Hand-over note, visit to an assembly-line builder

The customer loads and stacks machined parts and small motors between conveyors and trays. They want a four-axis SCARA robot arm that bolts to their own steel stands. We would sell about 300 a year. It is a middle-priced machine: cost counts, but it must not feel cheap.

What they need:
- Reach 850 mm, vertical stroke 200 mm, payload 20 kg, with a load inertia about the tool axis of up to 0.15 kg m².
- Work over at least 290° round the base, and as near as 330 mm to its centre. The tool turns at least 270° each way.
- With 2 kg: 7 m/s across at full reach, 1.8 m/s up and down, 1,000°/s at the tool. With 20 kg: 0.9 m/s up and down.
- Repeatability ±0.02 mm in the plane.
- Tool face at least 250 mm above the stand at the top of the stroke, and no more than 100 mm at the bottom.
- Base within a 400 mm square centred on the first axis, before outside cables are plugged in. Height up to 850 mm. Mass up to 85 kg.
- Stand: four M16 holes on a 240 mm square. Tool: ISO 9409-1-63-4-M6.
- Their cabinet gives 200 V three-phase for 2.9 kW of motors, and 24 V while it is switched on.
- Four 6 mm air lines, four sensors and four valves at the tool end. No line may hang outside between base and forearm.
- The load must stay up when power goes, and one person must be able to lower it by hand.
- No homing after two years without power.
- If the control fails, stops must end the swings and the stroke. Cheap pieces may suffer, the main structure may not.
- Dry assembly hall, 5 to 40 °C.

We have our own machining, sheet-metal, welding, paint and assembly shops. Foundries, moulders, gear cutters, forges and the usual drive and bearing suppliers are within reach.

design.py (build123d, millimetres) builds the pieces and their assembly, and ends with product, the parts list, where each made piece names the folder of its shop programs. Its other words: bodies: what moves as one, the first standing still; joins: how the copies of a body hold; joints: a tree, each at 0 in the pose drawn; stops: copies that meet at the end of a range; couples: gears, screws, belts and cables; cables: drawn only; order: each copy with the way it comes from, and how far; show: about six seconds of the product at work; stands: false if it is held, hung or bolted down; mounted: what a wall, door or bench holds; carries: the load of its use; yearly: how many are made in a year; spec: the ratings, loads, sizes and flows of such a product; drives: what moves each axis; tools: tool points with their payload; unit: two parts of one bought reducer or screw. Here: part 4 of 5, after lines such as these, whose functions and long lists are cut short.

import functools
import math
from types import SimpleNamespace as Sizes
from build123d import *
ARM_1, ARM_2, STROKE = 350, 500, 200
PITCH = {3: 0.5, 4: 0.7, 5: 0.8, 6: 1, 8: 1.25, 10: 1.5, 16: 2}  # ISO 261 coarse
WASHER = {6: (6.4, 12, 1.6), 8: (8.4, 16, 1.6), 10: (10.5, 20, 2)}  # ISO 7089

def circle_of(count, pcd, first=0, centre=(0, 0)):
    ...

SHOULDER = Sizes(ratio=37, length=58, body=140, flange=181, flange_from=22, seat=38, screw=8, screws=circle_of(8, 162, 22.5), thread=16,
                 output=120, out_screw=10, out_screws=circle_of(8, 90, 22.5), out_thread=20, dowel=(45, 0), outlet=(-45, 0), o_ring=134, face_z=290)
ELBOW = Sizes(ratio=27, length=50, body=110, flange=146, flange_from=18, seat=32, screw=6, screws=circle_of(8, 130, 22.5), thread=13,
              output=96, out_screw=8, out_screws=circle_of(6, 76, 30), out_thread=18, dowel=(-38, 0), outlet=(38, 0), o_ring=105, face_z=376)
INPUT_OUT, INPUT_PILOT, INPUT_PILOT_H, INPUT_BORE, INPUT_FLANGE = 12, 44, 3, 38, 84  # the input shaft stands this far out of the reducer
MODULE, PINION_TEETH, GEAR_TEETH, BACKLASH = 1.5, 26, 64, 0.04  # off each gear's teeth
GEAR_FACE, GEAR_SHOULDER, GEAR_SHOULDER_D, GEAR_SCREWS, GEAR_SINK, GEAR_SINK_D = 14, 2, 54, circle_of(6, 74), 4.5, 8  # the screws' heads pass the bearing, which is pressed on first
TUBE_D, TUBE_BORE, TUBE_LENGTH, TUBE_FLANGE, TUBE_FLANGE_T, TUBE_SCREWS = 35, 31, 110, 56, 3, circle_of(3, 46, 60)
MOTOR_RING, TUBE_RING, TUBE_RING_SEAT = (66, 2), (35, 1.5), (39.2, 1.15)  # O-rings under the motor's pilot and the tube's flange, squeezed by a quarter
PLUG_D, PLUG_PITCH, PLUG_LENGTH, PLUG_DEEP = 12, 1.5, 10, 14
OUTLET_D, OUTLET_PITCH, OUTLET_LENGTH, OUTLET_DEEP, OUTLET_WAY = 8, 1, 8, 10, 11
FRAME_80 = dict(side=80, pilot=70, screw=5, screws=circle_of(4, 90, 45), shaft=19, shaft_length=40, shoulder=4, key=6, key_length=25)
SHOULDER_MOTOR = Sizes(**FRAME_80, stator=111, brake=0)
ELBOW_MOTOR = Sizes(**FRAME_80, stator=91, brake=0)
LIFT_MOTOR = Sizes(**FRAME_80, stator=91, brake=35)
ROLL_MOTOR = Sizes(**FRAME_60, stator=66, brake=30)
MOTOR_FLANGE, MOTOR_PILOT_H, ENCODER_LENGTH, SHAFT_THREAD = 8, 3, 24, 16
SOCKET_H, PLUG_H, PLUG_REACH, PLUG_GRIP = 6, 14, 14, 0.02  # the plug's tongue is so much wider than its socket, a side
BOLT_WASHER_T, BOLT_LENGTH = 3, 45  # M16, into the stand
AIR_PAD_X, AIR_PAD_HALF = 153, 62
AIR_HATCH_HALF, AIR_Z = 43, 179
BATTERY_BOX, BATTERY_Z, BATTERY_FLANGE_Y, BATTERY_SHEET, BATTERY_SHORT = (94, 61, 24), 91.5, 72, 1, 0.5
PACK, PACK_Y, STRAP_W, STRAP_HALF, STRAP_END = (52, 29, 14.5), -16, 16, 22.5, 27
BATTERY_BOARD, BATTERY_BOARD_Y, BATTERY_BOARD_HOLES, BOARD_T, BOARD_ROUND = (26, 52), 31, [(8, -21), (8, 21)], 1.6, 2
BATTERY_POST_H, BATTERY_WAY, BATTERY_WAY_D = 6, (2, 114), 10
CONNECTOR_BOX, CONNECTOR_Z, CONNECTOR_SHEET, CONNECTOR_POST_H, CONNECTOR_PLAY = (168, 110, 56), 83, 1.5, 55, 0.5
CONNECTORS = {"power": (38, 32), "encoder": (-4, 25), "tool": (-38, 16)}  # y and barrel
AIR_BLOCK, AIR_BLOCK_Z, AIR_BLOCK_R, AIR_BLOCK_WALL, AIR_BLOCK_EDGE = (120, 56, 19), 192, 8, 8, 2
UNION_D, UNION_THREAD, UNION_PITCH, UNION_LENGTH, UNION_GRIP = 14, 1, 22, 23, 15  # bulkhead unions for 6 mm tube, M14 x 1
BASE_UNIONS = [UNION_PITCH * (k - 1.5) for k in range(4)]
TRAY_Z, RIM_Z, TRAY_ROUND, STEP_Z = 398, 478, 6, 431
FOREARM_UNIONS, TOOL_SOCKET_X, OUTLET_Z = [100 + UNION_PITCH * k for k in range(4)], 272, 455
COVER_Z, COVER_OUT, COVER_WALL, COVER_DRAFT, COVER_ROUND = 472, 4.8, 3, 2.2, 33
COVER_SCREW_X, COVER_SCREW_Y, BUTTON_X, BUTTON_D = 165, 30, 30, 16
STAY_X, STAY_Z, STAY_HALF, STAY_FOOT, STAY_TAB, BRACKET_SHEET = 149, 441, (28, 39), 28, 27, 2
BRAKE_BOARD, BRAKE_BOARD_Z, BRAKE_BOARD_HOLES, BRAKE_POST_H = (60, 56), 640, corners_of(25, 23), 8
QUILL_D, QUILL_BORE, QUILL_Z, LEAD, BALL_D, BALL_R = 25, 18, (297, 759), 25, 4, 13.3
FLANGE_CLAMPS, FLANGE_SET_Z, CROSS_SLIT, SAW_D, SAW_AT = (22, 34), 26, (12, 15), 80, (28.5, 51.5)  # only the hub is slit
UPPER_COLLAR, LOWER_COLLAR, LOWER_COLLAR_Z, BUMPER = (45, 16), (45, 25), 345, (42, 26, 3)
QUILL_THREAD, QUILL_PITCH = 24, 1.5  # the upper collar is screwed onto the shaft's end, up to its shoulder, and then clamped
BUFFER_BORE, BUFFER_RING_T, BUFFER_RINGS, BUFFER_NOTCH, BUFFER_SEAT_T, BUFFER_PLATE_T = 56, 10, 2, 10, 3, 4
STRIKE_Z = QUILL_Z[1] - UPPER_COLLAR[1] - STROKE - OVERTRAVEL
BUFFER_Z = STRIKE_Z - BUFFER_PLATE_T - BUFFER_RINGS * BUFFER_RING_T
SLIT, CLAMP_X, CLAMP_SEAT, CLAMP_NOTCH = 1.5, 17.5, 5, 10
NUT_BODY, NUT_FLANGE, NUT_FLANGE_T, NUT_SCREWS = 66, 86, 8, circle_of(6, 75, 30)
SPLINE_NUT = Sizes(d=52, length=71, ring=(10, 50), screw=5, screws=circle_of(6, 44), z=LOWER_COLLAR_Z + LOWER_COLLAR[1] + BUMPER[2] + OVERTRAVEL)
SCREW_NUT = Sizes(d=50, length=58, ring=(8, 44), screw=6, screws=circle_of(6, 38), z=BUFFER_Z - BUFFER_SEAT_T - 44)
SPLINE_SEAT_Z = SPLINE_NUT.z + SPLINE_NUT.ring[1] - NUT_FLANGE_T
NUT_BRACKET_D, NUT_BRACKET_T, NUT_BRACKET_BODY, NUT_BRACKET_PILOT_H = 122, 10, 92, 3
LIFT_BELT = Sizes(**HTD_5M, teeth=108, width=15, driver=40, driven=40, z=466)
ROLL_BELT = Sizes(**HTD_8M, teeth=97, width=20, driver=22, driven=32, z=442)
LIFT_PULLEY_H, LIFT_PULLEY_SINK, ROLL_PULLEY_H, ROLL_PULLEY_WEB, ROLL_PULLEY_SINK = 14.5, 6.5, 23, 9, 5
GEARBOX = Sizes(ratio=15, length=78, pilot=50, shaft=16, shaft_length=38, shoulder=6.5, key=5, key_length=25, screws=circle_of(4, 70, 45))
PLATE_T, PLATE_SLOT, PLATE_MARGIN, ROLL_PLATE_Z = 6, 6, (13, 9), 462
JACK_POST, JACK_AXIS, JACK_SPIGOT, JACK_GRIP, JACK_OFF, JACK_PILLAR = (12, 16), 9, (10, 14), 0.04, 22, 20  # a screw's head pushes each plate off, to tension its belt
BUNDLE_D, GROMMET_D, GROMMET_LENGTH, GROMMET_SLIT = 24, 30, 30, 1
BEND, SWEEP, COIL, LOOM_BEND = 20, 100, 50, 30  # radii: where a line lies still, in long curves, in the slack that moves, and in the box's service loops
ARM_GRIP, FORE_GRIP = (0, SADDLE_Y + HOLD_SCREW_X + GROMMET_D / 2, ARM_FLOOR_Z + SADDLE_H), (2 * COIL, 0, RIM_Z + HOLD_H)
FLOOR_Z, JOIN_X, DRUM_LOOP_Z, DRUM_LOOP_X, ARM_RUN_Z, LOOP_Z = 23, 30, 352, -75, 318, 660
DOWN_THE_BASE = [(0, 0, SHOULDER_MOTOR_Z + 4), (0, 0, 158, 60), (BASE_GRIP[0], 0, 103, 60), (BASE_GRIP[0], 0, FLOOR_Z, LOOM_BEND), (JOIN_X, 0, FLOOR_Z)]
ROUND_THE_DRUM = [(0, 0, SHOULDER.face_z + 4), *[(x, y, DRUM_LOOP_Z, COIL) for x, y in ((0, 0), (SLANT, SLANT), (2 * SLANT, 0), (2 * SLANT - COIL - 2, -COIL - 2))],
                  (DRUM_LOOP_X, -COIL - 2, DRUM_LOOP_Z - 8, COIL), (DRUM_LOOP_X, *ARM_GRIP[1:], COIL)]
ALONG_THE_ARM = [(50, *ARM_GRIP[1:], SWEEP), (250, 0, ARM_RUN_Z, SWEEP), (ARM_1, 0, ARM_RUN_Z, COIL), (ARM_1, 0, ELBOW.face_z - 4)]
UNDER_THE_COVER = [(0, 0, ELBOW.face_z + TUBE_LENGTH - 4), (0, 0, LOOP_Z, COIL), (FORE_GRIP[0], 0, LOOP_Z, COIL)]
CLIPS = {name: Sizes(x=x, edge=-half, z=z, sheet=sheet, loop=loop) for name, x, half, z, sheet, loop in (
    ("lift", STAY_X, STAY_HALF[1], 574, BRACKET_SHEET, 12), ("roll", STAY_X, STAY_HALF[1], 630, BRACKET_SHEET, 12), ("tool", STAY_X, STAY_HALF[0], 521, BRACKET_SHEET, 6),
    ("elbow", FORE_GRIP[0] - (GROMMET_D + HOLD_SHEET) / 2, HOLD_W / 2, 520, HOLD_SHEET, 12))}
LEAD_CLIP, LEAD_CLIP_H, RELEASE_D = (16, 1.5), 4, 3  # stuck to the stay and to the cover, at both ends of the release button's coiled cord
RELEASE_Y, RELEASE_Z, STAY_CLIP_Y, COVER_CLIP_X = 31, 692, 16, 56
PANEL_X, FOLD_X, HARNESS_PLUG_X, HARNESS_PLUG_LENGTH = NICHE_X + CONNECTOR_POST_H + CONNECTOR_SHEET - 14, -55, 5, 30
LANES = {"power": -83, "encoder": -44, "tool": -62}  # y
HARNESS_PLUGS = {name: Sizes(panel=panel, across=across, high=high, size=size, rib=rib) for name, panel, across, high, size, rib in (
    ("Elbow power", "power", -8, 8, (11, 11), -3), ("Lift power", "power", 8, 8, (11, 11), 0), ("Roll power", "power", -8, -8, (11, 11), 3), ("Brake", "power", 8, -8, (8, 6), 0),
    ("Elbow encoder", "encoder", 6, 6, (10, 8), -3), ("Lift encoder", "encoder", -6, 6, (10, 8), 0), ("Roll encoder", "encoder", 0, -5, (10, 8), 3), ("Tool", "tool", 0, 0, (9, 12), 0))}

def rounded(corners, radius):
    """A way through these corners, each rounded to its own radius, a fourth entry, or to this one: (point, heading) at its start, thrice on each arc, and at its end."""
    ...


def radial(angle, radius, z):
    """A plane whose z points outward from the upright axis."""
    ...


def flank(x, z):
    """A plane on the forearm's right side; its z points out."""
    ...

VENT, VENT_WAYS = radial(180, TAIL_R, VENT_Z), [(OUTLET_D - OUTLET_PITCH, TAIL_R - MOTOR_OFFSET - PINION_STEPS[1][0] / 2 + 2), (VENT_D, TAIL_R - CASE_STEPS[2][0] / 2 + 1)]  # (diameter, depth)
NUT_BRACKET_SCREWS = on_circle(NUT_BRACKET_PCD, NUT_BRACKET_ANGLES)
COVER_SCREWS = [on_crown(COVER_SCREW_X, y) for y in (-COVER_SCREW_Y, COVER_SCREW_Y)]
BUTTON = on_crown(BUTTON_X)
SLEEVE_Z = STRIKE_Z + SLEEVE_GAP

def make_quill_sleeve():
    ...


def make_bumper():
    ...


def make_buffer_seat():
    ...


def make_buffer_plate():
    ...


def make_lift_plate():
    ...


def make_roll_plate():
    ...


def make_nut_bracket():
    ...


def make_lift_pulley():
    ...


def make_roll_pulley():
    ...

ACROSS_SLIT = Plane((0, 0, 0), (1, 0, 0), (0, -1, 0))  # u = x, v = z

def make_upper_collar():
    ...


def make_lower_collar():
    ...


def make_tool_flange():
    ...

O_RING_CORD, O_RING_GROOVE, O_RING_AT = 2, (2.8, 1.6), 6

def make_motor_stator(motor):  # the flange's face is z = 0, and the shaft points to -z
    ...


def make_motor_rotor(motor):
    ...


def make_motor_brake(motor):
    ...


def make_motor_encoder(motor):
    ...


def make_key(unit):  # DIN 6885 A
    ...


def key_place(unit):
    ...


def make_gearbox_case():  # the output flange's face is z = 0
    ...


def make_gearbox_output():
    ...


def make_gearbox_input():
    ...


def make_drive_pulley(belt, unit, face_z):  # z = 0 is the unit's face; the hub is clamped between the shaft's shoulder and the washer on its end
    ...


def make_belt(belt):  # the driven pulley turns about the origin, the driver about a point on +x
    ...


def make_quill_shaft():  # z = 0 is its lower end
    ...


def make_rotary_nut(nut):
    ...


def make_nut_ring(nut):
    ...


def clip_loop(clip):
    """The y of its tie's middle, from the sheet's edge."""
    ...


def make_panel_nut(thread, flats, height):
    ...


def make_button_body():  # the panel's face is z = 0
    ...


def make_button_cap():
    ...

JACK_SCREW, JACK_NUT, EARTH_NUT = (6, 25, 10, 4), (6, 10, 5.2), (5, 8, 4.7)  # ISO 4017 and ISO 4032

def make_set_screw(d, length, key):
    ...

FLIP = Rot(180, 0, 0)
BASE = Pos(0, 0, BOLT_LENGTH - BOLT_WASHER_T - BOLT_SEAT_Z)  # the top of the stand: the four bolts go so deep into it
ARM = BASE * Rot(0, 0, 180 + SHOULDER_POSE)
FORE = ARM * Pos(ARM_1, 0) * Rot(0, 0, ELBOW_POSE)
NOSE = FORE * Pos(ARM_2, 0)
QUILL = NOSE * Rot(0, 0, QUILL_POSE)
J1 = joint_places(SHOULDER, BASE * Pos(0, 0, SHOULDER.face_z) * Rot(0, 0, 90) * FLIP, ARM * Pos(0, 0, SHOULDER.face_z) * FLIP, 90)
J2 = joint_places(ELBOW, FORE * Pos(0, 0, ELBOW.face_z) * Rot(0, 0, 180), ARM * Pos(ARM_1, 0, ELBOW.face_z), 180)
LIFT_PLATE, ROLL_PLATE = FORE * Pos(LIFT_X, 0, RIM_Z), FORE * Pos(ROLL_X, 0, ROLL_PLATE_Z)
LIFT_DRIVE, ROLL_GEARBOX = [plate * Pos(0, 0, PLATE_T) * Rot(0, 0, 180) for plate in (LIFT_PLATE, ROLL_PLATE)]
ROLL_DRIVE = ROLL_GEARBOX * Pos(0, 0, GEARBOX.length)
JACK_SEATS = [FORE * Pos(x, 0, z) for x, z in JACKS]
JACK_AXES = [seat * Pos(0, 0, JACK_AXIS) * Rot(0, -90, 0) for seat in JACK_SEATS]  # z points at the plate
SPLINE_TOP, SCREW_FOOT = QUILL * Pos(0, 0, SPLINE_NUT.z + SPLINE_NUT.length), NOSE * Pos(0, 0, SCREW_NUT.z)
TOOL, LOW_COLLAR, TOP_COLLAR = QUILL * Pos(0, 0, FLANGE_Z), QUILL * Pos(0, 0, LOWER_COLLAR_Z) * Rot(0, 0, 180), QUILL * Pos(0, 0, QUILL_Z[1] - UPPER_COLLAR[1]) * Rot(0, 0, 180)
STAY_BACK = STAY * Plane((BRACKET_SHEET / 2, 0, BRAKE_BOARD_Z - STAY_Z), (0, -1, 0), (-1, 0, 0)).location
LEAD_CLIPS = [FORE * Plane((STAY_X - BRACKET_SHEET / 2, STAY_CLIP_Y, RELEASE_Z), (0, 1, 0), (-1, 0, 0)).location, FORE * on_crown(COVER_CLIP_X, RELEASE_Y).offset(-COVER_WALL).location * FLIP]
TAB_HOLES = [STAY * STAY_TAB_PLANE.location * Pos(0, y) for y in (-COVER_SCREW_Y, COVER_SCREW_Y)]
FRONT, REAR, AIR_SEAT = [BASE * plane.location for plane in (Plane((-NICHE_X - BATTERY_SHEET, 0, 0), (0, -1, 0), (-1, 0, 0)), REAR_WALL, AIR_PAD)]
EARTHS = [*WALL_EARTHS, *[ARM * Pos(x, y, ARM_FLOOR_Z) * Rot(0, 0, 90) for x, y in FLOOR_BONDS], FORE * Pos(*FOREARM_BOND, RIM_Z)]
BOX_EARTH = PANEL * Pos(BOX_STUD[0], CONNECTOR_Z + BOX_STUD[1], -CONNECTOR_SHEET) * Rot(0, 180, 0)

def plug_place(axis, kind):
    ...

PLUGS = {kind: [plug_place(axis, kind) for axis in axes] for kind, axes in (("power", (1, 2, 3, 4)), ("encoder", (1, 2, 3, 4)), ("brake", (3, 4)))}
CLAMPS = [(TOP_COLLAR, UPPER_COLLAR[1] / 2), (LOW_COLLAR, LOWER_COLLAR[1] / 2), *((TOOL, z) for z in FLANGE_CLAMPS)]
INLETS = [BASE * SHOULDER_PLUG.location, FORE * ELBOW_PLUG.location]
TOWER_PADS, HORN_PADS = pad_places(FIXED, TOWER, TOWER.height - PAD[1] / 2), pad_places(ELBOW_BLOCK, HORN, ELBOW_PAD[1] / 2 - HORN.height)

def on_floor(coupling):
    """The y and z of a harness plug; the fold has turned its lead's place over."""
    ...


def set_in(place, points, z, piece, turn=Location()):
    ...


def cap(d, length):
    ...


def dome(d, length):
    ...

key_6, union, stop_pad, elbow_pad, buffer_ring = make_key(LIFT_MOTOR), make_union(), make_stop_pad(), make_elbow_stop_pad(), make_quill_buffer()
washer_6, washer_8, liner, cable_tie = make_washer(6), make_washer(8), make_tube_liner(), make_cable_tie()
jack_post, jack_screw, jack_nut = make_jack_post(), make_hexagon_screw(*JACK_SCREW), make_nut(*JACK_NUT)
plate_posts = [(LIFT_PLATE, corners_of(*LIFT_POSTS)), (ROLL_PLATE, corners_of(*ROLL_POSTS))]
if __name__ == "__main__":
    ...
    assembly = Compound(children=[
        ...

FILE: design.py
        NOSE * Pos(0, 0, SLEEVE_Z) * make_quill_sleeve(),  # Quill sleeve-1
        *[FORE * seat.location * dome(4, 10) for seat in COVER_SCREWS],  # Cover screw
        FORE * BUTTON.location * make_button_body(),  # Release switch-1
        FORE * BUTTON.location * make_button_cap(),  # Release button-1
        FORE * BUTTON.location * Pos(0, 0, -COVER_WALL) * make_panel_nut(BUTTON_D, 18, 3),  # Release switch nut-1
        # axis 3
        LIFT_PLATE * make_lift_plate(),  # Lift plate-1
        ROLL_PLATE * make_roll_plate(),  # Roll plate-1
        *[washer for plate, posts in plate_posts for washer in set_in(plate, posts, PLATE_T, washer_6)],  # Plate washer
        *[screw for plate, posts in plate_posts for screw in set_in(plate, posts, PLATE_T + WASHER[6][2], cap(6, 20))],  # Plate screw
        *[place * jack_post for place in JACK_SEATS],  # Jack post
        *[place * Pos(0, 0, JACK_OFF - JACK_SCREW[3]) * jack_screw for place in JACK_AXES],  # Jack screw
        *[place * Pos(0, 0, JACK_POST[0] / 2) * jack_nut for place in JACK_AXES],  # Jack nut
        *set_in(LIFT_DRIVE, LIFT_MOTOR.screws, MOTOR_FLANGE, cap(5, 14)),  # Lift motor screw
        LIFT_DRIVE * make_motor_stator(LIFT_MOTOR),  # Lift motor stator-1
        LIFT_DRIVE * make_motor_rotor(LIFT_MOTOR),  # Lift motor rotor-1
        LIFT_DRIVE * make_motor_brake(LIFT_MOTOR),  # Lift brake-1
        LIFT_DRIVE * make_motor_encoder(LIFT_MOTOR),  # Lift encoder-1
        LIFT_DRIVE * make_drive_pulley(LIFT_BELT, LIFT_MOTOR, RIM_Z + PLATE_T),  # Lift drive pulley-1
        NOSE * Pos(0, 0, LIFT_BELT.z) * Rot(0, 0, 180) * make_belt(LIFT_BELT),  # Lift belt-1
        SCREW_FOOT * make_lift_pulley(),  # Lift pulley-1
        *set_in(SCREW_FOOT, SCREW_NUT.screws, LIFT_PULLEY_SINK - LIFT_PULLEY_H, cap(6, 16), FLIP),  # Lift pulley screw
        SCREW_FOOT * make_rotary_nut(SCREW_NUT),  # Screw nut-1
        SCREW_FOOT * make_nut_ring(SCREW_NUT),  # Screw nut bearing-1
        NOSE * Pos(0, 0, BUFFER_Z - BUFFER_SEAT_T) * make_buffer_seat(),  # Buffer seat-1
        *set_in(NOSE, NUT_SCREWS, BUFFER_Z, cap(5, 20)),  # Buffer seat screw
        *[NOSE * Pos(0, 0, BUFFER_Z + k * BUFFER_RING_T) * buffer_ring for k in range(BUFFER_RINGS)],  # Quill buffer
        NOSE * Pos(0, 0, STRIKE_Z - BUFFER_PLATE_T) * make_buffer_plate(),  # Buffer plate-1
        NOSE * Pos(0, 0, RIM_Z) * make_nut_bracket(),  # Nut bracket-1
        *set_in(NOSE, NUT_BRACKET_SCREWS, RIM_Z + NUT_BRACKET_T, cap(6, 25)),  # Nut bracket screw
        *set_in(NOSE, NUT_SCREWS, SPLINE_SEAT_Z + NUT_FLANGE_T, cap(5, 16)),  # Nut screw
        # axis 4
        ROLL_DRIVE * make_motor_stator(ROLL_MOTOR),  # Roll motor stator-1
        ROLL_DRIVE * make_motor_rotor(ROLL_MOTOR),  # Roll motor rotor-1
        ROLL_DRIVE * make_motor_brake(ROLL_MOTOR),  # Roll brake-1
        ROLL_DRIVE * make_motor_encoder(ROLL_MOTOR),  # Roll encoder-1
        *set_in(ROLL_DRIVE, ROLL_MOTOR.screws, MOTOR_FLANGE, cap(4, 16)),  # Roll motor screw
        ROLL_DRIVE * key_place(ROLL_MOTOR) * make_key(ROLL_MOTOR),  # Roll key-1
        ROLL_GEARBOX * key_place(GEARBOX) * make_key(GEARBOX),  # Gearbox key-1
        ROLL_GEARBOX * make_gearbox_case(),  # Roll gearbox case-1
        ROLL_GEARBOX * make_gearbox_input(),  # Roll gearbox input-1
        ROLL_GEARBOX * make_gearbox_output(),  # Roll gearbox output-1
        *set_in(ROLL_GEARBOX, GEARBOX.screws, -PLATE_T, cap(5, 16), FLIP),  # Gearbox screw
        ROLL_GEARBOX * make_drive_pulley(ROLL_BELT, GEARBOX, ROLL_PLATE_Z + PLATE_T),  # Roll drive pulley-1
        NOSE * Pos(0, 0, ROLL_BELT.z) * Rot(0, 0, 180) * make_belt(ROLL_BELT),  # Roll belt-1
        SPLINE_TOP * make_roll_pulley(),  # Roll pulley-1
        *set_in(SPLINE_TOP, SPLINE_NUT.screws, ROLL_PULLEY_WEB - ROLL_PULLEY_SINK, cap(5, 14)),  # Roll pulley screw
        QUILL * Pos(0, 0, SPLINE_NUT.z) * make_rotary_nut(SPLINE_NUT),  # Spline nut-1
        NOSE * Pos(0, 0, SPLINE_NUT.z) * make_nut_ring(SPLINE_NUT),  # Spline nut bearing-1
        # quill
        QUILL * Pos(0, 0, QUILL_Z[0]) * make_quill_shaft(),  # Quill shaft-1
        TOP_COLLAR * make_upper_collar(),  # Upper collar-1
        LOW_COLLAR * make_lower_collar(),  # Lower collar-1
        LOW_COLLAR * Pos(0, 0, LOWER_COLLAR[1]) * make_bumper(),  # Bumper-1
        TOOL * make_tool_flange(),  # Tool flange-1
        *[place * ACROSS_SLIT.location * Pos(CLAMP_X, z, CLAMP_SEAT) * cap(5, 16) for place, z in CLAMPS],  # Clamp screw
        TOOL * radial(180, QUILL_D / 2 - 1 + 10, FLANGE_SET_Z).location * make_set_screw(6, 10, 3),  # Flange set screw-1
    ])


# ================================================================ harness
def xyz(place, point=(0, 0, 0)):
    return [round(v, 3) for v in (place * Pos(*point)).position]


def towards(place, way=(0, 0, 1)):
    return [round(v, 5) for v in (place * Pos(*way)).position - place.position]


def run(body, place, corners, radius):
    """A cable's way through these corners."""
    spots = rounded(corners, radius)
    return [[body, xyz(place, p), towards(place, way)] for k, (p, way) in enumerate(spots) if not k or (p - spots[k - 1][0]).length > 1]


def beside(middle, offset):
    """The corners of a line that keeps its place in the bundle; offset: from the bundle's middle, at the start."""
    points, offset = [Vector(*p[:3]) for p in middle], Vector(offset)
    ways = [(b - a).normalized() for a, b in zip(points, points[1:])]
    corners = [tuple(points[0] + offset)]
    for p, (*_, radius), before, after in zip(points[1:], middle[1:], ways, ways[1:]):
        mitre, inward = before + after, (after - before * after.dot(before)).normalized()
        corner = offset - before * (offset.dot(mitre) / before.dot(mitre))
        corners.append((*(p + corner), radius - offset.dot(inward)))
        offset = corner - after * corner.dot(after)
    return corners + [tuple(points[-1] + offset)]


def in_base(place, point=(0, 0, 0)):
    return tuple(xyz(BASE.inverse() * place, point))


def in_fore(place, point=(0, 0, 0)):
    return tuple(xyz(FORE.inverse() * place, point))


THIN_BEND, CROSS_Z, PLUG_END_X = 10, 116, HARNESS_PLUG_X + HARNESS_PLUG_LENGTH  # the power leads cross over the others at CROSS_Z
CORE, GAPS, RING = circle_of(3, 7, 60), circle_of(3, 10.4), circle_of(9, BUNDLE_D - 6, 20)  # the lines' places in the bundle
TURN_X = {"encoder": 58, "tool": 67, "power": 77}  # where the lines turn from their plugs toward the bundle


def strand(spot):
    """A line's corners in the pedestal, in arm 1 and in the forearm."""
    arm = beside(ROUND_THE_DRUM + ALONG_THE_ARM, spot)
    return beside(DOWN_THE_BASE, -Vector(spot))[::-1], arm, beside([*UNDER_THE_COVER, FORE_GRIP], (arm[-1][0] - ARM_1, arm[-1][1]))


def cable(d, finish, body, place, corners, radius=BEND):
    return {"d": d, "finish": finish, "through": run(body, place, corners, radius)}


def along_floor(first, base):
    """From the last of these corners across the pedestal's floor, and into the bundle."""
    return [*first, (first[-1][0], *base[0][1:3]), *base[1:]]


def harness_line(d, finish, spot, first, leaves, last):
    """first, last: its corners before and after the bundle; leaves: the height at which it parts from the bundle under the cover."""
    base, arm, fore = strand(spot)
    return {"d": d, "finish": finish, "through": run("base", BASE, along_floor(first, base), BEND) + run("arm", ARM, arm, BEND)
            + run("forearm", FORE, [*fore[:-1], (*fore[-1][:2], leaves), *last], BEND)}


def service_loop(panel, across, high):
    """A lead's corners from the back of a panel connector, through the hatch, round the fold and along the floor to the plugs."""
    y, lane = CONNECTORS[panel][0], LANES[panel]
    over = {"power": [(121, y, CONNECTOR_Z), (97, y, CROSS_Z), (50, y, CROSS_Z), (50, lane, CROSS_Z)],
            "encoder": [(66, y, CONNECTOR_Z), (34, lane, CONNECTOR_Z)], "tool": [(70, y, CONNECTOR_Z), (45, lane, CONNECTOR_Z)]}[panel]
    bends = [*over, (FOLD_X, lane, over[-1][2]), (FOLD_X, lane, FLOOR_Z)]
    return beside([(PANEL_X, y, CONNECTOR_Z), *[(*p, LOOM_BEND) for p in bends], (HARNESS_PLUG_X, lane, FLOOR_Z)], (0, across, high))


def plugged_lines(name, d, finish, spot, leaves, last):
    """A tail from the panel connector to an in-line plug, and the harness's line from there: the harness is built on the bench, and drawn in from the forearm, plug by plug."""
    coupling = HARNESS_PLUGS[name]
    return [cable(d, finish, "base", BASE, service_loop(coupling.panel, coupling.across, coupling.high)),
            harness_line(d, finish, spot, [(x, *on_floor(coupling)) for x in (PLUG_END_X, TURN_X[coupling.panel] - coupling.across / 2)], leaves, last)]


def plug_mouth(link, axis, kind):
    return tuple(xyz(link.inverse() * plug_place(axis, kind), (PLUG_REACH, PLUG_H / 2, 0)))


def shoulder_leads():
    """They go round the fold with the others, and on to the motor's own plugs."""
    power, encoder, ends = service_loop("power", 0, -11), service_loop("encoder", 9, -4), [plug_mouth(BASE, 1, kind) for kind in ("power", "encoder")]
    over = FLOOR_Z + 22  # the plugs
    return [cable(6, POWER, "base", BASE, [*power[:-1], (-18, *power[-1][1:]), (0, LANES["power"], over), (70, -50, over), (70, ends[0][1], over, 19), (70, *ends[0][1:], 19), ends[0]]),
            cable(5, SIGNAL, "base", BASE, [*encoder[:-1], (0, *encoder[-1][1:]), (50, encoder[-1][1], over), (50, *ends[1][1:]), ends[1]])]


def in_clip(name, across, high):
    """The y and z of a lead in an edge clip's tie."""
    return CLIPS[name].edge + clip_loop(CLIPS[name]) + across, CLIPS[name].z + high


IN_CLIP = {"power": (0, -3), "encoder": (0, 3.5), "brake": (-4.3, 0.8)}


def past_clip(axis, name, kind):
    """The corners from an edge clip to a motor's plug."""
    end, (y, z) = plug_mouth(FORE, axis, kind), in_clip(name, *IN_CLIP[kind])
    step = {"elbow": (45, -20), "roll": (163, 192), "lift": (245, 292)}[name]  # x: it changes to its plug's height between these
    return [(step[0], y, z), (step[1], *end[1:]), end]


def motor_lines(axis, name, kind, d, finish, spot, leaves, x):
    """x: where it comes up to its clip."""
    y, z = in_clip(name, *IN_CLIP[kind])
    riser = [(x, y, leaves)] if z > leaves + 2 * BEND else []
    return plugged_lines(f"{name.title()} {kind}", d, finish, spot, leaves, [*riser, (x, y, z), *past_clip(axis, name, kind)])


def to_outlet(x, deep, pushed_in, high, *before):
    end, turn = [in_fore(FORE * flank(x, OUTLET_Z).location, (0, 0, z - deep)) for z in (pushed_in, -BEND - 3)]
    return [*before, (*turn[:2], high), turn, end]


def air_line(k, spot, leaves, *before):
    """From its union in the air block it passes over the service loops, and comes down in the pedestal's corner."""
    x, y, over, corner = 59 + 7 * k, BASE_UNIONS[k], CROSS_Z + 21, 75
    first = [(AIR_PAD_X + AIR_BLOCK[2] - UNION_LENGTH + UNION_GRIP, y, AIR_Z), (x, y, AIR_Z), (x, y, over), (x, corner, over), (x, corner, FLOOR_Z - spot[0])]
    return harness_line(6, AIR, spot, first, leaves, to_outlet(FOREARM_UNIONS[k], UNION_LENGTH, UNION_GRIP, OUTLET_Z + 36, *before))


def from_earth(terminal, link, length):
    """The end of an earth terminal's barrel, and a point so far on, in the link's coordinates."""
    return [tuple(xyz(link.inverse() * terminal, (17 + x, 0, 2.3))) for x in (0, length)]


def earth_wires():
    """From the power connector to the pedestal, on to the box, and over each joint, whose bearings are no conductor; these two pass the clamps.
    The first two are still slack when the box draws its other leads taut."""
    supply, onward, box, arm_in, arm_out, forearm = EARTHS
    (base, arm, _), (_, second, fore), saddle = strand(GAPS[0]), strand(GAPS[1]), len(ROUND_THE_DRUM)
    loop, home, up = service_loop("power", 0, 0), from_earth(supply, BASE, 11), from_earth(onward, BASE, 12)
    wall, stud = from_earth(box, BASE, 27), from_earth(BOX_EARTH, BASE, 11)
    ways = [run("base", BASE, [*loop[:-1], (47, *loop[-1][1:]), (76, LANES["power"], home[1][2]), (76, *home[1][1:]), *home[::-1]], THIN_BEND),
            run("base", BASE, [*wall, (-72, *wall[1][1:]), (-72, wall[1][1], 40), (20, stud[1][1], 55), (120, stud[1][1], 55), *stud[::-1]], THIN_BEND),
            run("base", BASE, along_floor([*up, (73, *up[1][1:]), (50, up[1][1], base[0][2])], base), THIN_BEND)
            + run("arm", ARM, [*arm[:saddle], (35, *arm[saddle][1:3]), *from_earth(arm_in, ARM, 18)[::-1]], THIN_BEND),
            run("arm", ARM, [*from_earth(arm_out, ARM, 18), (-30, *second[saddle][1:3]), *second[saddle:]], THIN_BEND)
            + run("forearm", FORE, [*fore[:-1], (*fore[-1][:2], 553), *from_earth(forearm, FORE, 34)[::-1]], THIN_BEND)]
    return [{"d": 3, "finish": "#9bc53d plastic", "through": way} for way in ways]


def brake_board(u, v):
    return in_fore(STAY_BACK, (u, v, BRAKE_POST_H + BOARD_T + 3))


def battery_board(u, v):
    return in_base(FRONT, (u - BATTERY_BOARD_Y, v + BATTERY_Z, BATTERY_POST_H + BOARD_T + 2.5))


# Where the plugs of the boards open, in each board's coordinates.
BRAKE_PLUGS = {"supply": (0, -28), "lift": (30, 8), "roll": (30, -8), "button": (0, 28)}
BATTERY_PLUGS = {"pack": (13, -7), "encoders": (13, 7)}
POWER, SIGNAL, AIR, BRAKE = "#e8731c plastic", "#3f9b4b plastic", "#3a7fd0 plastic", "yellow plastic"
SUPPLY_IN, BUTTON_IN, BUTTON_TABS = brake_board(*BRAKE_PLUGS["supply"]), brake_board(*BRAKE_PLUGS["button"]), in_fore(FORE * BUTTON.location, (0, 0, -33))
PACK_IN, CELLS_OUT = battery_board(*BATTERY_PLUGS["pack"]), battery_board(*BATTERY_PLUGS["encoders"])


def brake_lead(axis, name):
    start, (y, z) = brake_board(*BRAKE_PLUGS[name]), in_clip(name, *IN_CLIP["brake"])
    down = [(start[0], y - 6, start[2])] if start[2] > z + 2 * THIN_BEND else []
    return cable(3, BRAKE, "forearm", FORE, [start, *down, (start[0], y, z), *past_clip(axis, name, "brake")], THIN_BEND)


def release_cord():
    """Its six coils let the cover be lifted clear, and the plug drawn from the board."""
    on_stay, on_cover = [in_fore(LEAD_CLIPS[0], (0, 0, LEAD_CLIP_H)), [in_fore(LEAD_CLIPS[1], (x, 0, LEAD_CLIP_H)) for x in (16, BUTTON_TABS[0] - COVER_CLIP_X)]]
    side, below = 2 * THIN_BEND + 0.5, BUTTON_TABS[2] - 14
    coil = [(120 - k, RELEASE_Y + side * (k % 4 in (1, 2)), RELEASE_Z - side * (k % 4 > 1)) for k in range(4 * 6 + 1)]
    return cable(RELEASE_D, "black plastic", "forearm", FORE, [BUTTON_IN, (on_stay[0], 0, RELEASE_Z), (on_stay[0], RELEASE_Y, RELEASE_Z), *coil, (78, RELEASE_Y, RELEASE_Z), *on_cover,
                                                               (BUTTON_TABS[0], RELEASE_Y, below), (BUTTON_TABS[0], 0, below), BUTTON_TABS], THIN_BEND)


def battery_lead():
    """Through the front wall, and back round the fold with the encoders' leads."""
    x, inside, loop, lane = CELLS_OUT[0], -79, service_loop("encoder", -9, -4), -30
    return cable(1.6, "grey plastic", "base", BASE, [CELLS_OUT, (x, 12.5, CELLS_OUT[2]), (x, 12.5, BATTERY_WAY[1]), (x, *BATTERY_WAY), (inside, *BATTERY_WAY), (inside, lane, BATTERY_WAY[1] - 10),
                                                     (inside, lane, 9), (0, loop[-1][1], 9), (0, *loop[-1][1:]), *loop[-2::-1]], 5)


# Rails, all from the controller's cabinet but the 3.6 V:
#   200 V three-phase PWM from four servo amplifiers, by the power connector (20 A pins), on 4 x 1 mm2 cables with earth; peaks last 3 s at most:
#     shoulder 1 kW, 5.7 A, 17 A peak; elbow and lift 750 W, 4.1 A, 12 A peak each; roll 400 W, 2.4 A, 7 A peak.
#   24 V, 1 A for the brakes, by the power connector and the brake cable to the brake board. The controller's brake output, or the
#     release button, feeds the lift brake (0.42 A) and the roll brake (0.36 A), each by a lead of its own, with a suppressor diode
#     that lets the brake close quickly.
#   5 V, 0.6 A and a serial line for each of the four absolute encoders, by the encoder connector and one shielded cable each.
#   24 V, 2 A for the tool, with five inputs and four outputs, from tool connector to tool connector.
#   3.6 V, 0.2 mA from the lithium pack, by the battery board to the encoder connector's back, where the encoder cables take it up.
#   Earth, 2.5 mm2, from the power connector to the pedestal, the connector box, arm 1 and the forearm, each wire under a screw or nut of its own on bare metal.
# Fuses and the two-channel stop circuit are the controller's. An emergency stop is a braked one (IEC 60204-1, category 1): the amplifiers ramp all axes
# down, and only then its contactors cut their supply and the brake output, so the brakes close. In a power cut the amplifiers do the same on the
# energy that the motors give back. Whenever an amplifier is off, its relay shorts the motor's windings: at speed that adds 500 N to the lift's brake,
# and with the release button pressed the rated load sinks at 150 mm/s.
# In a power cut the hand battery is plugged in instead of the cabinet's power plug: it gives the button its 24 V, and bridges the windings of lift and roll.
CABLES = [
    *shoulder_leads(),
    *motor_lines(2, "elbow", "power", 6, POWER, CORE[2], 552, 128), *motor_lines(2, "elbow", "encoder", 5, SIGNAL, RING[7], 552, 107),
    *motor_lines(3, "lift", "power", 6, POWER, CORE[0], 515, 113), *motor_lines(3, "lift", "encoder", 5, SIGNAL, RING[1], 522, 105),
    *motor_lines(4, "roll", "power", 6, POWER, CORE[1], 541, 100), *motor_lines(4, "roll", "encoder", 5, SIGNAL, RING[4], 537, 93),
    *plugged_lines("Brake", 4, BRAKE, RING[3], 536, [(SUPPLY_IN[0], 0, 536, 13), SUPPLY_IN]),
    *plugged_lines("Tool", 6, "grey plastic", RING[2], 515, to_outlet(TOOL_SOCKET_X, 14, 0, OUTLET_Z + 46, *[(x, *in_clip("tool", 0, 0)) for x in (136, 165)], *[(x, -46, CLIPS["tool"].z) for x in (205, 235)])),
    air_line(0, RING[5], 502), air_line(1, RING[6], 504), air_line(2, RING[8], 532), air_line(3, RING[0], 530, (STAY_X - 16, -38, OUTLET_Z + 46)),
    brake_lead(3, "lift"),
    brake_lead(4, "roll"),
    release_cord(),
    *[cable(1.2, finish, "base", BASE, [(PACK_IN[0], y, PACK_IN[2] + pole) for y in (PACK_Y + PACK[0] / 2, PACK_IN[1])]) for finish, pole in (("red plastic", -1), ("black plastic", 1))],
    battery_lead(),
    *earth_wires(),
]


# ================================================================ product
def copies(name, first, last=None):
    return [f"{name}-{k}" for k in range(first, (last or first) + 1)]


def one(*names):
    return [f"{name}-1" for name in names]


def made(name, material, finish, folder=None):
    return {name: {"folder": folder or name.lower().replace(" ", "_"), "material": material, "finish": finish}}


def unit(name, sold_as, material, finish, grams, threads=(), **more):
    return {name: {"bought": sold_as, "material": material, "finish": finish, "grams": grams, **({"threads": list(threads)} if threads else {}), **more}}


def threads(d, points, z0, z1, male=False, pitch=None):
    return [{"male": male, "d": d, "pitch": pitch or PITCH[d], "from": [x, y, z0], "to": [x, y, z1]} for x, y in points]


def standard(sold_as, *names, finish="blackened steel"):
    return {name: {"bought": sold_as, "finish": finish} for name in names}


def o_ring(name, inside, cord):
    return {name + " O-ring": {"bought": f"ORING {inside:g}x{cord:g}", "material": "rubber NBR"}}


CENTRE = [(0, 0)]


def reducer_pieces(name, size, sold_as, grams):
    return {**unit(f"{name} reducer case", sold_as, "alloy steel", "grey steel", grams[0]),
            **unit(f"{name} reducer output", sold_as, "alloy steel", "bright steel", grams[1], threads(size.out_screw, size.out_screws, 0, size.out_thread) + threads(4, TUBE_SCREWS, 0, 10)
                   + threads(OUTLET_D, [size.outlet], 0, OUTLET_DEEP, pitch=OUTLET_PITCH)),
            **unit(f"{name} reducer input", sold_as, "alloy steel", "bright steel", grams[2], threads(4, GEAR_SCREWS, size.length + INPUT_OUT, size.length + 2)),
            **o_ring(name, size.o_ring, O_RING_CORD)}


def end_thread(unit):
    return threads(6, CENTRE, -unit.shaft_length, SHAFT_THREAD - unit.shaft_length)


def motor_pieces(name, motor, sold_as, grams):
    end = end_thread(motor) if motor.shaft == FRAME_80["shaft"] else ()
    return {**unit(f"{name} motor stator", sold_as, "aluminium", "black paint", grams[0]), **unit(f"{name} motor rotor", sold_as, "steel", "bright steel", grams[1], end),
            **unit(f"{name} encoder", sold_as, "PBT-GF30", "#8e1f1f plastic", 160), **(unit(f"{name} brake", sold_as, "steel", "dark grey paint", grams[2]) if motor.brake else {})}


def pulley_piece(name, belt, shaft, material, finish, grams):
    return unit(name, f"timing pulley HTD {belt.pitch}M, {belt.driver} teeth, {belt.width} mm belt, {material}, bore {shaft.shaft}, keyway, hub faced to length", material, finish, grams)

def harness_plug_piece(name, poles, rating, coding, colour, grams):
    return unit(f"{name} harness plug", f"wire-to-wire plug and socket, {poles} poles, {coding}, latching, {rating}", "PBT-GF30", f"{colour} plastic", grams)


def wrap_piece(name, length):
    return unit(f"{name} wrap", f"spiral cable wrap for a bundle of 20 to 30, wall 1, {length} long", "HDPE", "black plastic", round(0.075 * length), flexible=True)


def connector_pieces(name, kind, sold_as, grams, nut_height, nut_grams):
    barrel = CONNECTORS[kind][1]
    return {**unit(name, sold_as, "nickel brass", "nickel", grams, threads(barrel, CENTRE, 0, -14, True, 1.5)),
            **unit(name + " nut", f"lock nut M{barrel}x1.5", "nickel brass", "nickel", nut_grams, threads(barrel, CENTRE, 0, -nut_height, False, 1.5))}


GREY = "#a3a7a7 paint"
HARD = "wear steel 450 HB"
# The gears are cut from bar that is sold quenched and tempered, 30 HRC. Their teeth are hobbed last, and no quench follows to warp them:
# the flanks bear 560 MPa at peak torque, where this steel lasts at 760.
TEMPERED = "alloy steel 42CrMo4"
BEARING_NAME, SCREW_NAME = "thin section bearing 50 x 65 x 7, radial, clearance C3, 6.1 kN", "ball screw spline 25 x 25, hollow shaft 462 long, ends machined, with rotary ball screw nut, 9.5 kN, 5000 rpm"
SPLINE_NAME, GEARBOX_NAME, BUTTON_NAME = "rotary ball spline nut 25 with support bearing, 106 N m", "planetary gearbox 60, 15 to 1, 44 N m, 70 N m peak, taper roller output for 3.2 kN", "panel push button 16 mm, momentary, flush, 3 A"
PIECES = {
    # The four castings are solution treated and aged (T6) before they are machined.
    **made("Pedestal", "aluminium A356", GREY), **made("Shoulder housing", "aluminium A356", GREY), **made("First arm", "aluminium A356", GREY), **made("Forearm", "aluminium A356", GREY),
    **made("Cover", "ABS", "#ececea plastic"), **made("Quill sleeve", "ABS", "#ececea plastic"),
    **made("Shoulder lid", "aluminium 5052-H32", GREY), **made("Elbow lid", "aluminium 5052-H32", GREY),
    **made("Lid gasket", "rubber NBR", "black rubber"), **made("Bumper", "rubber NBR", "black rubber"), **made("Stop pad", "rubber NBR", "#cfc6a8 rubber"),
    **made("Battery cover", "stainless steel 304", "stainless steel"), **made("Battery plate", "stainless steel 304", "stainless steel"), **made("Battery strap", "stainless steel 304", "stainless steel"),
    **made("Connector box", "steel DC01", "#cdc7be paint"), **made("Air block", "aluminium 6061-T6", GREY),
    **made("Sole lid", "steel DC01", "zinc steel"), **made("Harness bracket", "steel DC01", "zinc steel"), **made("Cover stay", "steel DC01", "zinc steel"), **made("Shaft washer", HARD, "blackened steel"),
    **made("Lift plate", "mild steel S235", "zinc steel"), **made("Roll plate", "mild steel S235", "zinc steel"),
    **made("Pinion", TEMPERED, "steel"), **made("Centre gear", TEMPERED, "steel"), **made("Cable tube", "steel C45", "steel"),
    **made("Nut bracket", "aluminium 6061-T6", "aluminium"), **made("Lift pulley", "aluminium 6061-T6", "aluminium"), **made("Roll pulley", "aluminium 6061-T6", "aluminium"),
    **made("Upper collar", "steel C45", "nickel"), **made("Lower collar", "steel C45", "nickel"), **made("Tool flange", "steel C45", "blackened steel"),
    **made("Shoulder stop", "steel C45", "zinc steel"), **made("Shoulder lug", "steel C45", "zinc steel"), **made("Elbow stop", "mild steel S235", "zinc steel"),
    **made("Battery board", "FR4", "green plastic"), **made("Brake board", "FR4", "green plastic"),
    **made("Elbow stop pad", "rubber NBR", "#cfc6a8 rubber"), **made("Quill buffer", "rubber NBR", "black rubber"), **made("Buffer seat", "mild steel S235", "blackened steel"),
    **made("Harness saddle", "steel DC01", "zinc steel"), **made("Tube liner", "acetal (POM)", "white plastic"), **made("Jack post", "steel C45", "blackened steel"),
    **made("Buffer plate", HARD, "blackened steel"), **made("Loop bracket", "steel DC01", "zinc steel"),
    **reducer_pieces("Shoulder", SHOULDER, "one-stage cycloidal reducer with hollow input shaft, 35 bore, 37 to 1, 265 N m, 662 N m peak, main bearing 980 N m", (3400, 4500, 715)),
    **reducer_pieces("Elbow", ELBOW, "one-stage cycloidal reducer with hollow input shaft, 35 bore, 27 to 1, 98 N m, 245 N m peak, main bearing 686 N m", (1700, 2450, 565)),
    **o_ring("Motor", *MOTOR_RING), **o_ring("Tube", *TUBE_RING),
    **motor_pieces("Shoulder", SHOULDER_MOTOR, "AC servo motor 200 V 1 kW, 3.18 N m, 5000 rpm, flange 80, with oil seal and absolute encoder", (2500, 940)),
    **motor_pieces("Elbow", ELBOW_MOTOR, "AC servo motor 200 V 750 W, 2.39 N m, 5000 rpm, flange 80, with oil seal and absolute encoder", (1700, 740)),
    **motor_pieces("Lift", LIFT_MOTOR, "AC servo motor 200 V 750 W, 2.39 N m, 5000 rpm, flange 80, with 24 V brake of 2.45 N m and absolute encoder", (1700, 800, 740)),
    **motor_pieces("Roll", ROLL_MOTOR, "AC servo motor 200 V 400 W, 1.27 N m, 5000 rpm, flange 60, with 24 V brake of 1.27 N m and absolute encoder", (850, 350, 440)),
    **unit("Roll gearbox case", GEARBOX_NAME, "steel", "grey steel", 1030, threads(5, GEARBOX.screws, 0, 12) + threads(4, ROLL_MOTOR.screws, GEARBOX.length, GEARBOX.length - 12)),
    **unit("Roll gearbox input", GEARBOX_NAME, "steel", "bright steel", 200), **unit("Roll gearbox output", GEARBOX_NAME, "steel", "bright steel", 320, end_thread(GEARBOX)),
    **unit("Quill shaft", SCREW_NAME, "bearing steel", "#8a8884 steel", 790, threads(QUILL_THREAD, CENTRE, QUILL_Z[1] - QUILL_Z[0], QUILL_Z[1] - QUILL_Z[0] - UPPER_COLLAR[1], True, QUILL_PITCH)),
    **unit("Screw nut", SCREW_NAME, "bearing steel", "bright steel", 600, threads(6, SCREW_NUT.screws, 0, 12)), **unit("Screw nut bearing", SCREW_NAME, "bearing steel", "grey steel", 470),
    **unit("Spline nut", SPLINE_NAME, "bearing steel", "bright steel", 900, threads(5, SPLINE_NUT.screws, SPLINE_NUT.length, SPLINE_NUT.length - 12)),
    **unit("Spline nut bearing", SPLINE_NAME, "bearing steel", "grey steel", 470),
    **pulley_piece("Lift drive pulley", LIFT_BELT, LIFT_MOTOR, "aluminium 6061", "aluminium", 180),
    **pulley_piece("Roll drive pulley", ROLL_BELT, GEARBOX, "steel C45", "blackened steel", 436),  # its end clamp holds 22 N m by friction; the key alone would bear the peak at 85 MPa
    **unit("Lift belt", "timing belt round-tooth 5 mm, 15 wide, endless, 540 long, 108 teeth", "rubber", "black rubber", 28, flexible=True),
    **unit("Roll belt", "timing belt round-tooth 8 mm, high torque, 1500 N, 20 wide, endless, 776 long, 97 teeth", "rubber", "black rubber", 82, flexible=True),
    **unit("Bearing outer ring", BEARING_NAME, "bearing steel", "ground steel", 23.6), **unit("Bearing inner ring", BEARING_NAME, "bearing steel", "ground steel", 20.7),
    **unit("Bearing balls", BEARING_NAME, "steel balls in a brass cage", "brass", 6.9), **unit("Lip seal", "rotary shaft seal 35 x 52 x 7, type A, nbr", "rubber", "black rubber", 17.9),
    **unit("Motor key", "parallel key DIN6885 A 6 x 6 x 25, steel C45", "steel C45", "steel", 6.7), **unit("Roll key", "parallel key DIN6885 A 5 x 5 x 20, steel C45", "steel C45", "steel", 3.7),
    **unit("Gearbox key", "parallel key DIN6885 A 5 x 5 x 25, steel C45", "steel C45", "steel", 4.7),
    **unit("Diamond pin", "diamond locating pin, hardened and ground, round shank 8 p6 x 9, collar 11 x 2, relieved head 8 e7 x 9", "bearing steel", "steel", 6.8),
    **unit("Motor power plug", "servo motor power plug, 4 poles, keyed, angled, latching, 250 V 20 A", "PBT-GF30", "#e8731c plastic", 14),
    **unit("Motor encoder plug", "servo motor encoder plug, 9 poles, shielded, keyed, angled, latching, 30 V 1 A", "PBT-GF30", "#3f9b4b plastic", 12),
    **unit("Motor brake plug", "servo motor brake plug, round, 2 poles, keyed, angled, latching, 60 V 3 A", "PBT-GF30", "yellow plastic", 10),
    **unit("Harness grommet", "split rubber cable sleeve for a bundle of 22 to 26, wall 3, 30 long", "rubber", "black rubber", 9, flexible=True),
    **unit("Cable tie", "cable tie 4.8 x 200, nylon, 220 N", "pa66", "black plastic", 1.45, flexible=True),
    **{name: piece for axis, coding in (("Elbow", "X"), ("Lift", "Y"), ("Roll", "Z")) for name, piece in {
        **harness_plug_piece(f"{axis} power", 4, "250 V 15 A", f"coded {coding}", "#e8731c", 6), **harness_plug_piece(f"{axis} encoder", 8, "30 V 1 A", f"coded {coding}", "#3f9b4b", 4)}.items()},
    **harness_plug_piece("Brake", 3, "60 V 3 A", "keyed", "yellow", 2), **harness_plug_piece("Tool", 12, "60 V 3 A", "keyed", "grey", 5),
    **wrap_piece("Drum", 540), **wrap_piece("Arm", 320), **wrap_piece("Loop", 280),
    **unit("Edge clip", "edge clip for sheet of 1 to 3, with cable tie 4.6 x 150, nylon, drawn to 12", "pa66", "black plastic", 1.5),
    **unit("Small edge clip", "edge clip for sheet of 1 to 3, with cable tie 4.6 x 100, nylon, drawn to 6", "pa66", "black plastic", 1.3),
    **unit("Bracket edge clip", "edge clip for sheet of 3 to 6, with cable tie 4.6 x 150, nylon, drawn to 12", "pa66", "black plastic", 1.5),
    **unit("Edge guard", "clip-on edge guard for 2 mm sheet, PVC with steel core, 55 long", "PVC", "black plastic", 2.5),
    **unit("Lead clip", "self-adhesive cable clip 16 x 16 for a 3 mm lead, nylon", "pa66", "black plastic", 0.7),
    **unit("Edge trim", "rubber edge trim with sealing lip for 3 mm sheet, by the metre, 1.6 m", "rubber EPDM", "#7f878b rubber", 125),
    **unit("Cover cushion", "self-adhesive rubber washer 12 x 4.3 x 1.5", "rubber EPDM", "black rubber", 0.2),
    **unit("Warning label", "self-adhesive warning label 56 x 36, hanging load, PVC", "PVC", "yellow plastic", 1.4),
    **unit("Air union", "push-in bulkhead union M14 x 1, 6 mm tube, 10 bar", "nickel brass", "nickel", 24, threads(UNION_D, CENTRE, 0, 3 - UNION_LENGTH, True, UNION_THREAD)),
    **connector_pieces("Power connector", "power", "circular panel connector M32, 19 pins and earth, 400 V 20 A", 120, 5, 13),
    **connector_pieces("Encoder connector", "encoder", "circular panel connector M25, 26 pins, 60 V 3 A", 70, 5, 12),
    **connector_pieces("Tool connector", "tool", "circular panel connector M16, 12 pins, 60 V 3 A", 25, 4, 3.7),
    **unit("Release switch", BUTTON_NAME, "anodised aluminium", "black paint", 8, threads(BUTTON_D, CENTRE, 0, -15, True, 1)), **unit("Release button", BUTTON_NAME, "anodised aluminium", "black paint", 1),
    **unit("Release switch nut", "panel nut M16 x 1", "nickel brass", "nickel", 2.4, threads(BUTTON_D, CENTRE, 0, -3, False, 1)),
    **unit("Battery pack", "primary lithium battery pack 3.6 V 5.2 Ah, 2 x ER14505, with fuse, diodes, lead and plug", "lithium cells in a PVC sleeve", "#6b4fa0 plastic", 40),
    **unit("Lead bush", "push-in cable bush for a hole of 10, bore 8, 12 long, nylon", "pa66", "black plastic", 0.5),
    **unit("Battery pad", "self-adhesive foam pad 40 x 14 x 3", "foam", "black foam", 0.2),
    **unit("Earth terminal", "ring terminal M5, 2.5 mm2, bare", "copper", "tin", 1.2),
    **unit("Earth washer", "spring lock washer M5, DIN 127 B, 5.1 x 9.2 x 1.2", "zinc steel", "zinc steel", 0.4),
    **unit("Grease plug", "taper screw plug DIN906 M12x1.5", "steel", "blackened steel", 6, threads(PLUG_D, CENTRE, 0, -PLUG_LENGTH, True, PLUG_PITCH)),
    **unit("Grease outlet plug", "taper screw plug DIN906 M8x1", "steel", "blackened steel", 2.5, threads(OUTLET_D, CENTRE, 0, -OUTLET_LENGTH, True, OUTLET_PITCH)),
    **unit("Board standoff", "hexagon standoff M3 x 6, male-female", "brass", "brass", 1.3, threads(3, CENTRE, 0, -6, True) + threads(3, CENTRE, BATTERY_POST_H, 1)),
    **unit("Box standoff", "hexagon standoff M5 x 55, male-female", "steel", "zinc steel", 23, threads(5, CENTRE, 0, -8, True) + threads(5, CENTRE, CONNECTOR_POST_H, CONNECTOR_POST_H - 12.5)),
    **unit("Floor bolt", "low head cap screw DIN7984 M16x45", "steel", "#77746c steel", 95, threads(16, CENTRE, 0, -BOLT_LENGTH, True)),
    **standard("ISO7089 M16", "Floor washer", finish="#77746c steel"), **standard("ISO7089 M6", "Plate washer"), **standard("ISO2338 8x20", "Dowel", finish="steel"),
    **standard("CLINCH M4", "Clinch nut", finish="zinc steel"), **standard("STANDOFF M3x8", "Clinch standoff", finish="zinc steel"),
    **standard("STUD M5x12", "Earth stud", finish="zinc steel"), **standard("ISO4032 M5", "Earth nut", finish="zinc steel"),
    **standard("ISO4017 M6x25", "Jack screw", finish="zinc steel"), **standard("ISO4032 M6", "Jack nut", finish="zinc steel"),
    **standard("ISO7089 M10", "Shoulder output washer"), **standard("ISO7089 M8", "Housing washer", "Elbow output washer", "Elbow stop washer"),  # 300 HV
    # Cap screws are class 12.9; every screw of the gears, pulleys and moving links is set with thread locker.
    **standard("ISO4762 M10x35", "Shoulder output screw"), **standard("ISO4762 M8x30", "Housing screw", "Shoulder case screw", "Elbow output screw"),
    **standard("ISO4762 M8x35", "Lug screw"), **standard("ISO4762 M8x25", "Stop screw"), **standard("ISO4762 M8x20", "Elbow stop screw"),
    **standard("ISO4762 M6x25", "Elbow case screw", "Nut bracket screw"), **standard("ISO4762 M6x20", "Plate screw"),
    **standard("ISO4762 M6x16", "Shaft screw", "Lift pulley screw"), **standard("ISO4762 M5x20", "Buffer seat screw"),
    **standard("ISO4762 M5x16", "Motor screw", "Nut screw", "Gearbox screw", "Clamp screw"), **standard("ISO4762 M5x14", "Roll pulley screw", "Lift motor screw"),
    **standard("ISO4762 M5x10", "Bracket screw", "Stay screw", "Earth screw"), **standard("ISO4762 M4x16", "Gear screw", "Roll motor screw"), **standard("ISO4762 M4x10", "Tube screw"),
    **standard("ISO7380 M5x30", "Air block screw", finish="stainless steel"), **standard("ISO7380 M5x10", "Box screw", finish="stainless steel"),
    **standard("ISO7380 M4x10", "Lid screw", "Cover screw", finish="stainless steel"), **standard("ISO7380 M4x8", "Battery cover screw", "Sole lid screw", finish="stainless steel"),
    **standard("ISO7380 M3x8", "Strap screw", finish="stainless steel"), **standard("ISO7380 M3x6", "Board screw", finish="stainless steel"),
    **standard("ISO4026 M6x10", "Flange set screw"),
}


def gear_bodies(name, k):
    return {f"{name.lower()} rotor": [f"{name} motor rotor-1", f"Motor key-{k}", f"Pinion-{k}", f"Shaft washer-{k}", f"Shaft screw-{k}"],
            f"{name.lower()} input": [f"{name} reducer input-1", f"Centre gear-{k}", f"Bearing inner ring-{k}", *copies("Gear screw", 6 * k - 5, 6 * k)]}


BODIES = {
    "base": one("Pedestal"),
    **gear_bodies("Shoulder", 1),
    "arm": [*one("First arm", "Shoulder reducer output", "Elbow reducer output", "Lid gasket", "Shoulder lid", "Elbow lid", "Shoulder lug"), *copies("Lug screw", 1, 2), *copies("Lid screw", 1, 10),
            *copies("Shoulder output screw", 1, 8), *copies("Elbow output screw", 1, 6), *copies("Cable tube", 1, 2), *copies("Tube O-ring", 1, 2), *copies("Tube screw", 1, 6),
            *copies("Shoulder output washer", 1, 8), *copies("Elbow output washer", 1, 6), *copies("Diamond pin", 2, 3), *copies("Grease outlet plug", 1, 2), *copies("Tube liner", 1, 4),
            *one("Harness saddle", "Drum wrap", "Arm wrap"), "Harness grommet-2", *copies("Cable tie", 3, 4), *copies("Bracket screw", 3, 4),
            *copies("Earth terminal", 4, 5), *copies("Earth washer", 4, 5), *copies("Earth screw", 4, 5)],
    "forearm": [*one("Forearm", "Elbow reducer case", "Elbow O-ring", "Elbow motor stator", "Elbow encoder", "Elbow stop", "Cover stay", "Brake board", "Edge trim", "Cover", "Quill sleeve", "Release switch",
                     "Release switch nut", "Lift plate", "Roll plate", "Lift motor stator", "Lift brake", "Lift encoder", "Lift belt", "Roll belt", "Screw nut bearing", "Spline nut bearing",
                     "Nut bracket", "Roll motor stator", "Roll brake", "Roll encoder", "Roll gearbox case", "Buffer seat", "Buffer plate", "Warning label",
                     "Loop bracket", "Loop wrap", "Small edge clip", "Bracket edge clip", "Edge guard"), *copies("Edge clip", 1, 2), *copies("Lead clip", 1, 2), *copies("Quill buffer", 1, BUFFER_RINGS),
                *copies("Motor power plug", 2, 4), *copies("Motor encoder plug", 2, 4), *copies("Motor brake plug", 1, 2), "Grease outlet plug-3",
                "Grease plug-2", "Motor O-ring-2", "Earth terminal-6", "Earth washer-6", "Earth screw-6", *copies("Jack post", 1, 2), *copies("Jack screw", 1, 2), *copies("Jack nut", 1, 2),
                "Bearing outer ring-2", "Bearing balls-2", "Lip seal-2", "Harness grommet-3", "Tool connector-2", *copies("Bracket screw", 5, 6), *copies("Cable tie", 5, 6),
                *copies("Elbow case screw", 1, 8), *copies("Motor screw", 5, 8), *copies("Lift motor screw", 1, 4), *copies("Elbow stop pad", 1, 2), *copies("Elbow stop screw", 1, 2),
                *copies("Air union", 5, 8), *copies("Stay screw", 1, 2), *copies("Clinch nut", 1, 2), *copies("Cover cushion", 1, 2), *copies("Clinch standoff", 1, 4),
                *copies("Board screw", 3, 6), *copies("Cover screw", 1, 2), *copies("Plate washer", 1, 8), *copies("Plate screw", 1, 8), *copies("Nut bracket screw", 1, 4),
                *copies("Nut screw", 1, 6), *copies("Buffer seat screw", 1, 6), *copies("Elbow stop washer", 1, 2), *copies("Roll motor screw", 1, 4), *copies("Gearbox screw", 1, 4)],
    **gear_bodies("Elbow", 2),
    "roll rotor": one("Roll motor rotor", "Roll key", "Roll gearbox input"),
    "roll shaft": [*one("Roll gearbox output", "Roll drive pulley", "Gearbox key"), "Shaft washer-4", "Shaft screw-4"],
    "spline nut": [*one("Spline nut", "Roll pulley"), *copies("Roll pulley screw", 1, 6)],
    "lift rotor": [*one("Lift motor rotor", "Lift drive pulley"), "Motor key-3", "Shaft washer-3", "Shaft screw-3"],
    "screw nut": [*one("Screw nut", "Lift pulley"), *copies("Lift pulley screw", 1, 6)],
    "quill": [*one("Quill shaft", "Upper collar", "Lower collar", "Tool flange", "Flange set screw", "Bumper"), *copies("Clamp screw", 1, 4)],
    "release button": one("Release button"),
}


def hinge(name, on, moves, place, z=0, **more):
    return {"name": name, "type": "hinge", "on": on, "moves": moves, "at": xyz(place, (0, 0, z)), "axis": [0, 0, 1], **more}


def gear_couples(name, k, ratio):
    joint = name.lower()
    return [{"follows": joint + " input", "drive": joint, "ratio": ratio, "between": one(f"{name} reducer input", f"{name} reducer output"), "unit": True},
            {"follows": joint + " rotor", "drive": joint + " input", "ratio": -GEAR_TEETH / PINION_TEETH, "between": [f"Pinion-{k}", f"Centre gear-{k}"]}]


UP, DOWN, AHEAD, BEHIND = [0, 0, 1], [0, 0, -1], [-1, 0, 0], [1, 0, 0]


def put(names, way, travel=40, **more):
    return {"put": names if isinstance(names, list) else [names], "from": way, "travel": travel, **more}


def group(name, *steps):
    return {"group": name, "steps": list(steps)}


def first(*names):
    return {"put": list(names)}


def looped(name):
    return {"put": [name], "in_place": "wound"}  # an endless belt, hung slack round its pulleys before the quill goes in


def stretched(name):
    return {"put": [name], "in_place": "opened"}  # an O-ring spread into its groove, or a split sleeve round the bundle


def motor_parts(name):
    return one(f"{name} motor stator", f"{name} motor rotor", f"{name} encoder") + (one(f"{name} brake") if name in ("Lift", "Roll") else [])


def bracket_steps(k, name, way):
    return [put(name, way, 160), put(copies("Bracket screw", 2 * k - 1, 2 * k), way, 20)]


def grip_steps(k):
    return [stretched(f"Harness grommet-{k}"), {"put": copies("Cable tie", 2 * k - 1, 2 * k), "in_place": "tied"}]


def jack_steps(k):
    return [put(f"Jack post-{k}", UP, 60), group(f"jack {k}", first(f"Jack screw-{k}"), put(f"Jack nut-{k}", towards(JACK_AXES[k - 1], (0, 0, -1)), 20)),
            put(f"@jack {k}", towards(JACK_AXES[k - 1]), 15)]


def gear_steps(name, k, j):
    """Builds the reducer and the motor of a joint aside, and puts them into the casting that is there."""
    inward, outward = towards(j.case), towards(j.case, (0, 0, -1))
    return [put(f"Lip seal-{k}", outward, 130),
            group(f"{name} reducer", first(*one(f"{name} reducer case", f"{name} reducer output", f"{name} reducer input")), stretched(f"{name} O-ring-1"),
                  group(f"{name} gear", first(f"Centre gear-{k}"), put([f"Bearing outer ring-{k}", f"Bearing inner ring-{k}", f"Bearing balls-{k}"], inward)),
                  put(f"@{name} gear", inward), put(copies("Gear screw", 6 * k - 5, 6 * k), inward)),
            put(f"@{name} reducer", outward, 130), put(copies(f"{name} case screw", 1, 8), outward),
            put(f"Tube O-ring-{k}", outward), put(f"Cable tube-{k}", outward, 130), put(copies("Tube screw", 3 * k - 2, 3 * k), outward),
            put(f"Tube liner-{2 * k - 1}", outward, 70), put(f"Tube liner-{2 * k}", inward, 70), put(f"Grease plug-{k}", towards(INLETS[k - 1])),
            group(f"{name} motor", first(*motor_parts(name)), put(f"Motor key-{k}", towards(j.rotor, (1, 0, 0)), 15), put(f"Pinion-{k}", outward, 50),
                  put(f"Shaft washer-{k}", outward), put(f"Shaft screw-{k}", outward)),
            put(f"Motor O-ring-{k}", inward), put(f"@{name} motor", inward, 70), put(copies("Motor screw", 4 * k - 3, 4 * k), inward)]


def plug_step(axis):
    brake = [f"Motor brake plug-{axis - 2}"] if axis > 2 else []
    return put([f"Motor power plug-{axis}", f"Motor encoder plug-{axis}", *brake], towards(PLUGS["power"][axis - 1], (0, 1, 0)), 8)


def clamp_step(k):
    return put(f"Clamp screw-{k}", towards(CLAMPS[k - 1][0], (0, -1, 0)))


FLANK_OUT, STAY_OUT, TAB_OUT, EDGE_OUT = towards(FORE * flank(0, OUTLET_Z).location), towards(STAY_BACK), towards(TAB_HOLES[0]), towards(FORE, (0, -1, 0))
# In service the robot stays on its stand. Grease, harness and zero pins are reached from outside and through the two lids; three motors, the
# brake board and the belts' jacks under the cover. For the shoulder motor, arm 1 and the housing are lifted off, and their dowels bring them back.
# A belt is changed with the quill drawn up out of its spline nut, and the lift's is hung round its pulley in the open.
ORDER = [
    first("Pedestal-1"), put("Sole lid-1", DOWN), put(copies("Sole lid screw", 1, 4), DOWN),
    put(copies("Floor washer", 1, 4), UP, 200), put(copies("Floor bolt", 1, 4), UP, 220), put(one("Dowel", "Diamond pin"), UP),
    group("shoulder", first("Shoulder housing-1"), *gear_steps("Shoulder", 1, J1), plug_step(1), *bracket_steps(1, "Harness bracket-1", DOWN),
          put("Shoulder stop-1", UP, 70), put(copies("Stop screw", 1, 2), UP, 70), *[put(f"Stop pad-{k}", towards(place), 20) for k, place in enumerate(TOWER_PADS, 1)]),
    put("@shoulder", UP, 180), put(copies("Housing washer", 1, 6), UP, 100), put(copies("Housing screw", 1, 6), UP, 100),
    group("arm", first("First arm-1"), put("Diamond pin-2", DOWN), put("Diamond pin-3", UP), put("Shoulder lug-1", DOWN), put(copies("Lug screw", 1, 2), DOWN)),
    put("@arm", UP, 50), put(copies("Shoulder output washer", 1, 8), UP, 150), put(copies("Shoulder output screw", 1, 8), UP, 150), put("Grease outlet plug-1", UP, 150),
    *bracket_steps(2, "Harness saddle-1", UP),
    group("forearm", first("Forearm-1"), *gear_steps("Elbow", 2, J2), put("Elbow stop-1", DOWN), put(copies("Elbow stop washer", 1, 2), UP, 70), put(copies("Elbow stop screw", 1, 2), UP, 80),
          *[put(f"Elbow stop pad-{k}", towards(place), 20) for k, place in enumerate(HORN_PADS, 1)], *jack_steps(1), *jack_steps(2), put(copies("Air union", 5, 8) + ["Tool connector-2"], FLANK_OUT),
          put("Grease outlet plug-3", towards(FORE * VENT.location)), put("Warning label-1", FLANK_OUT)),
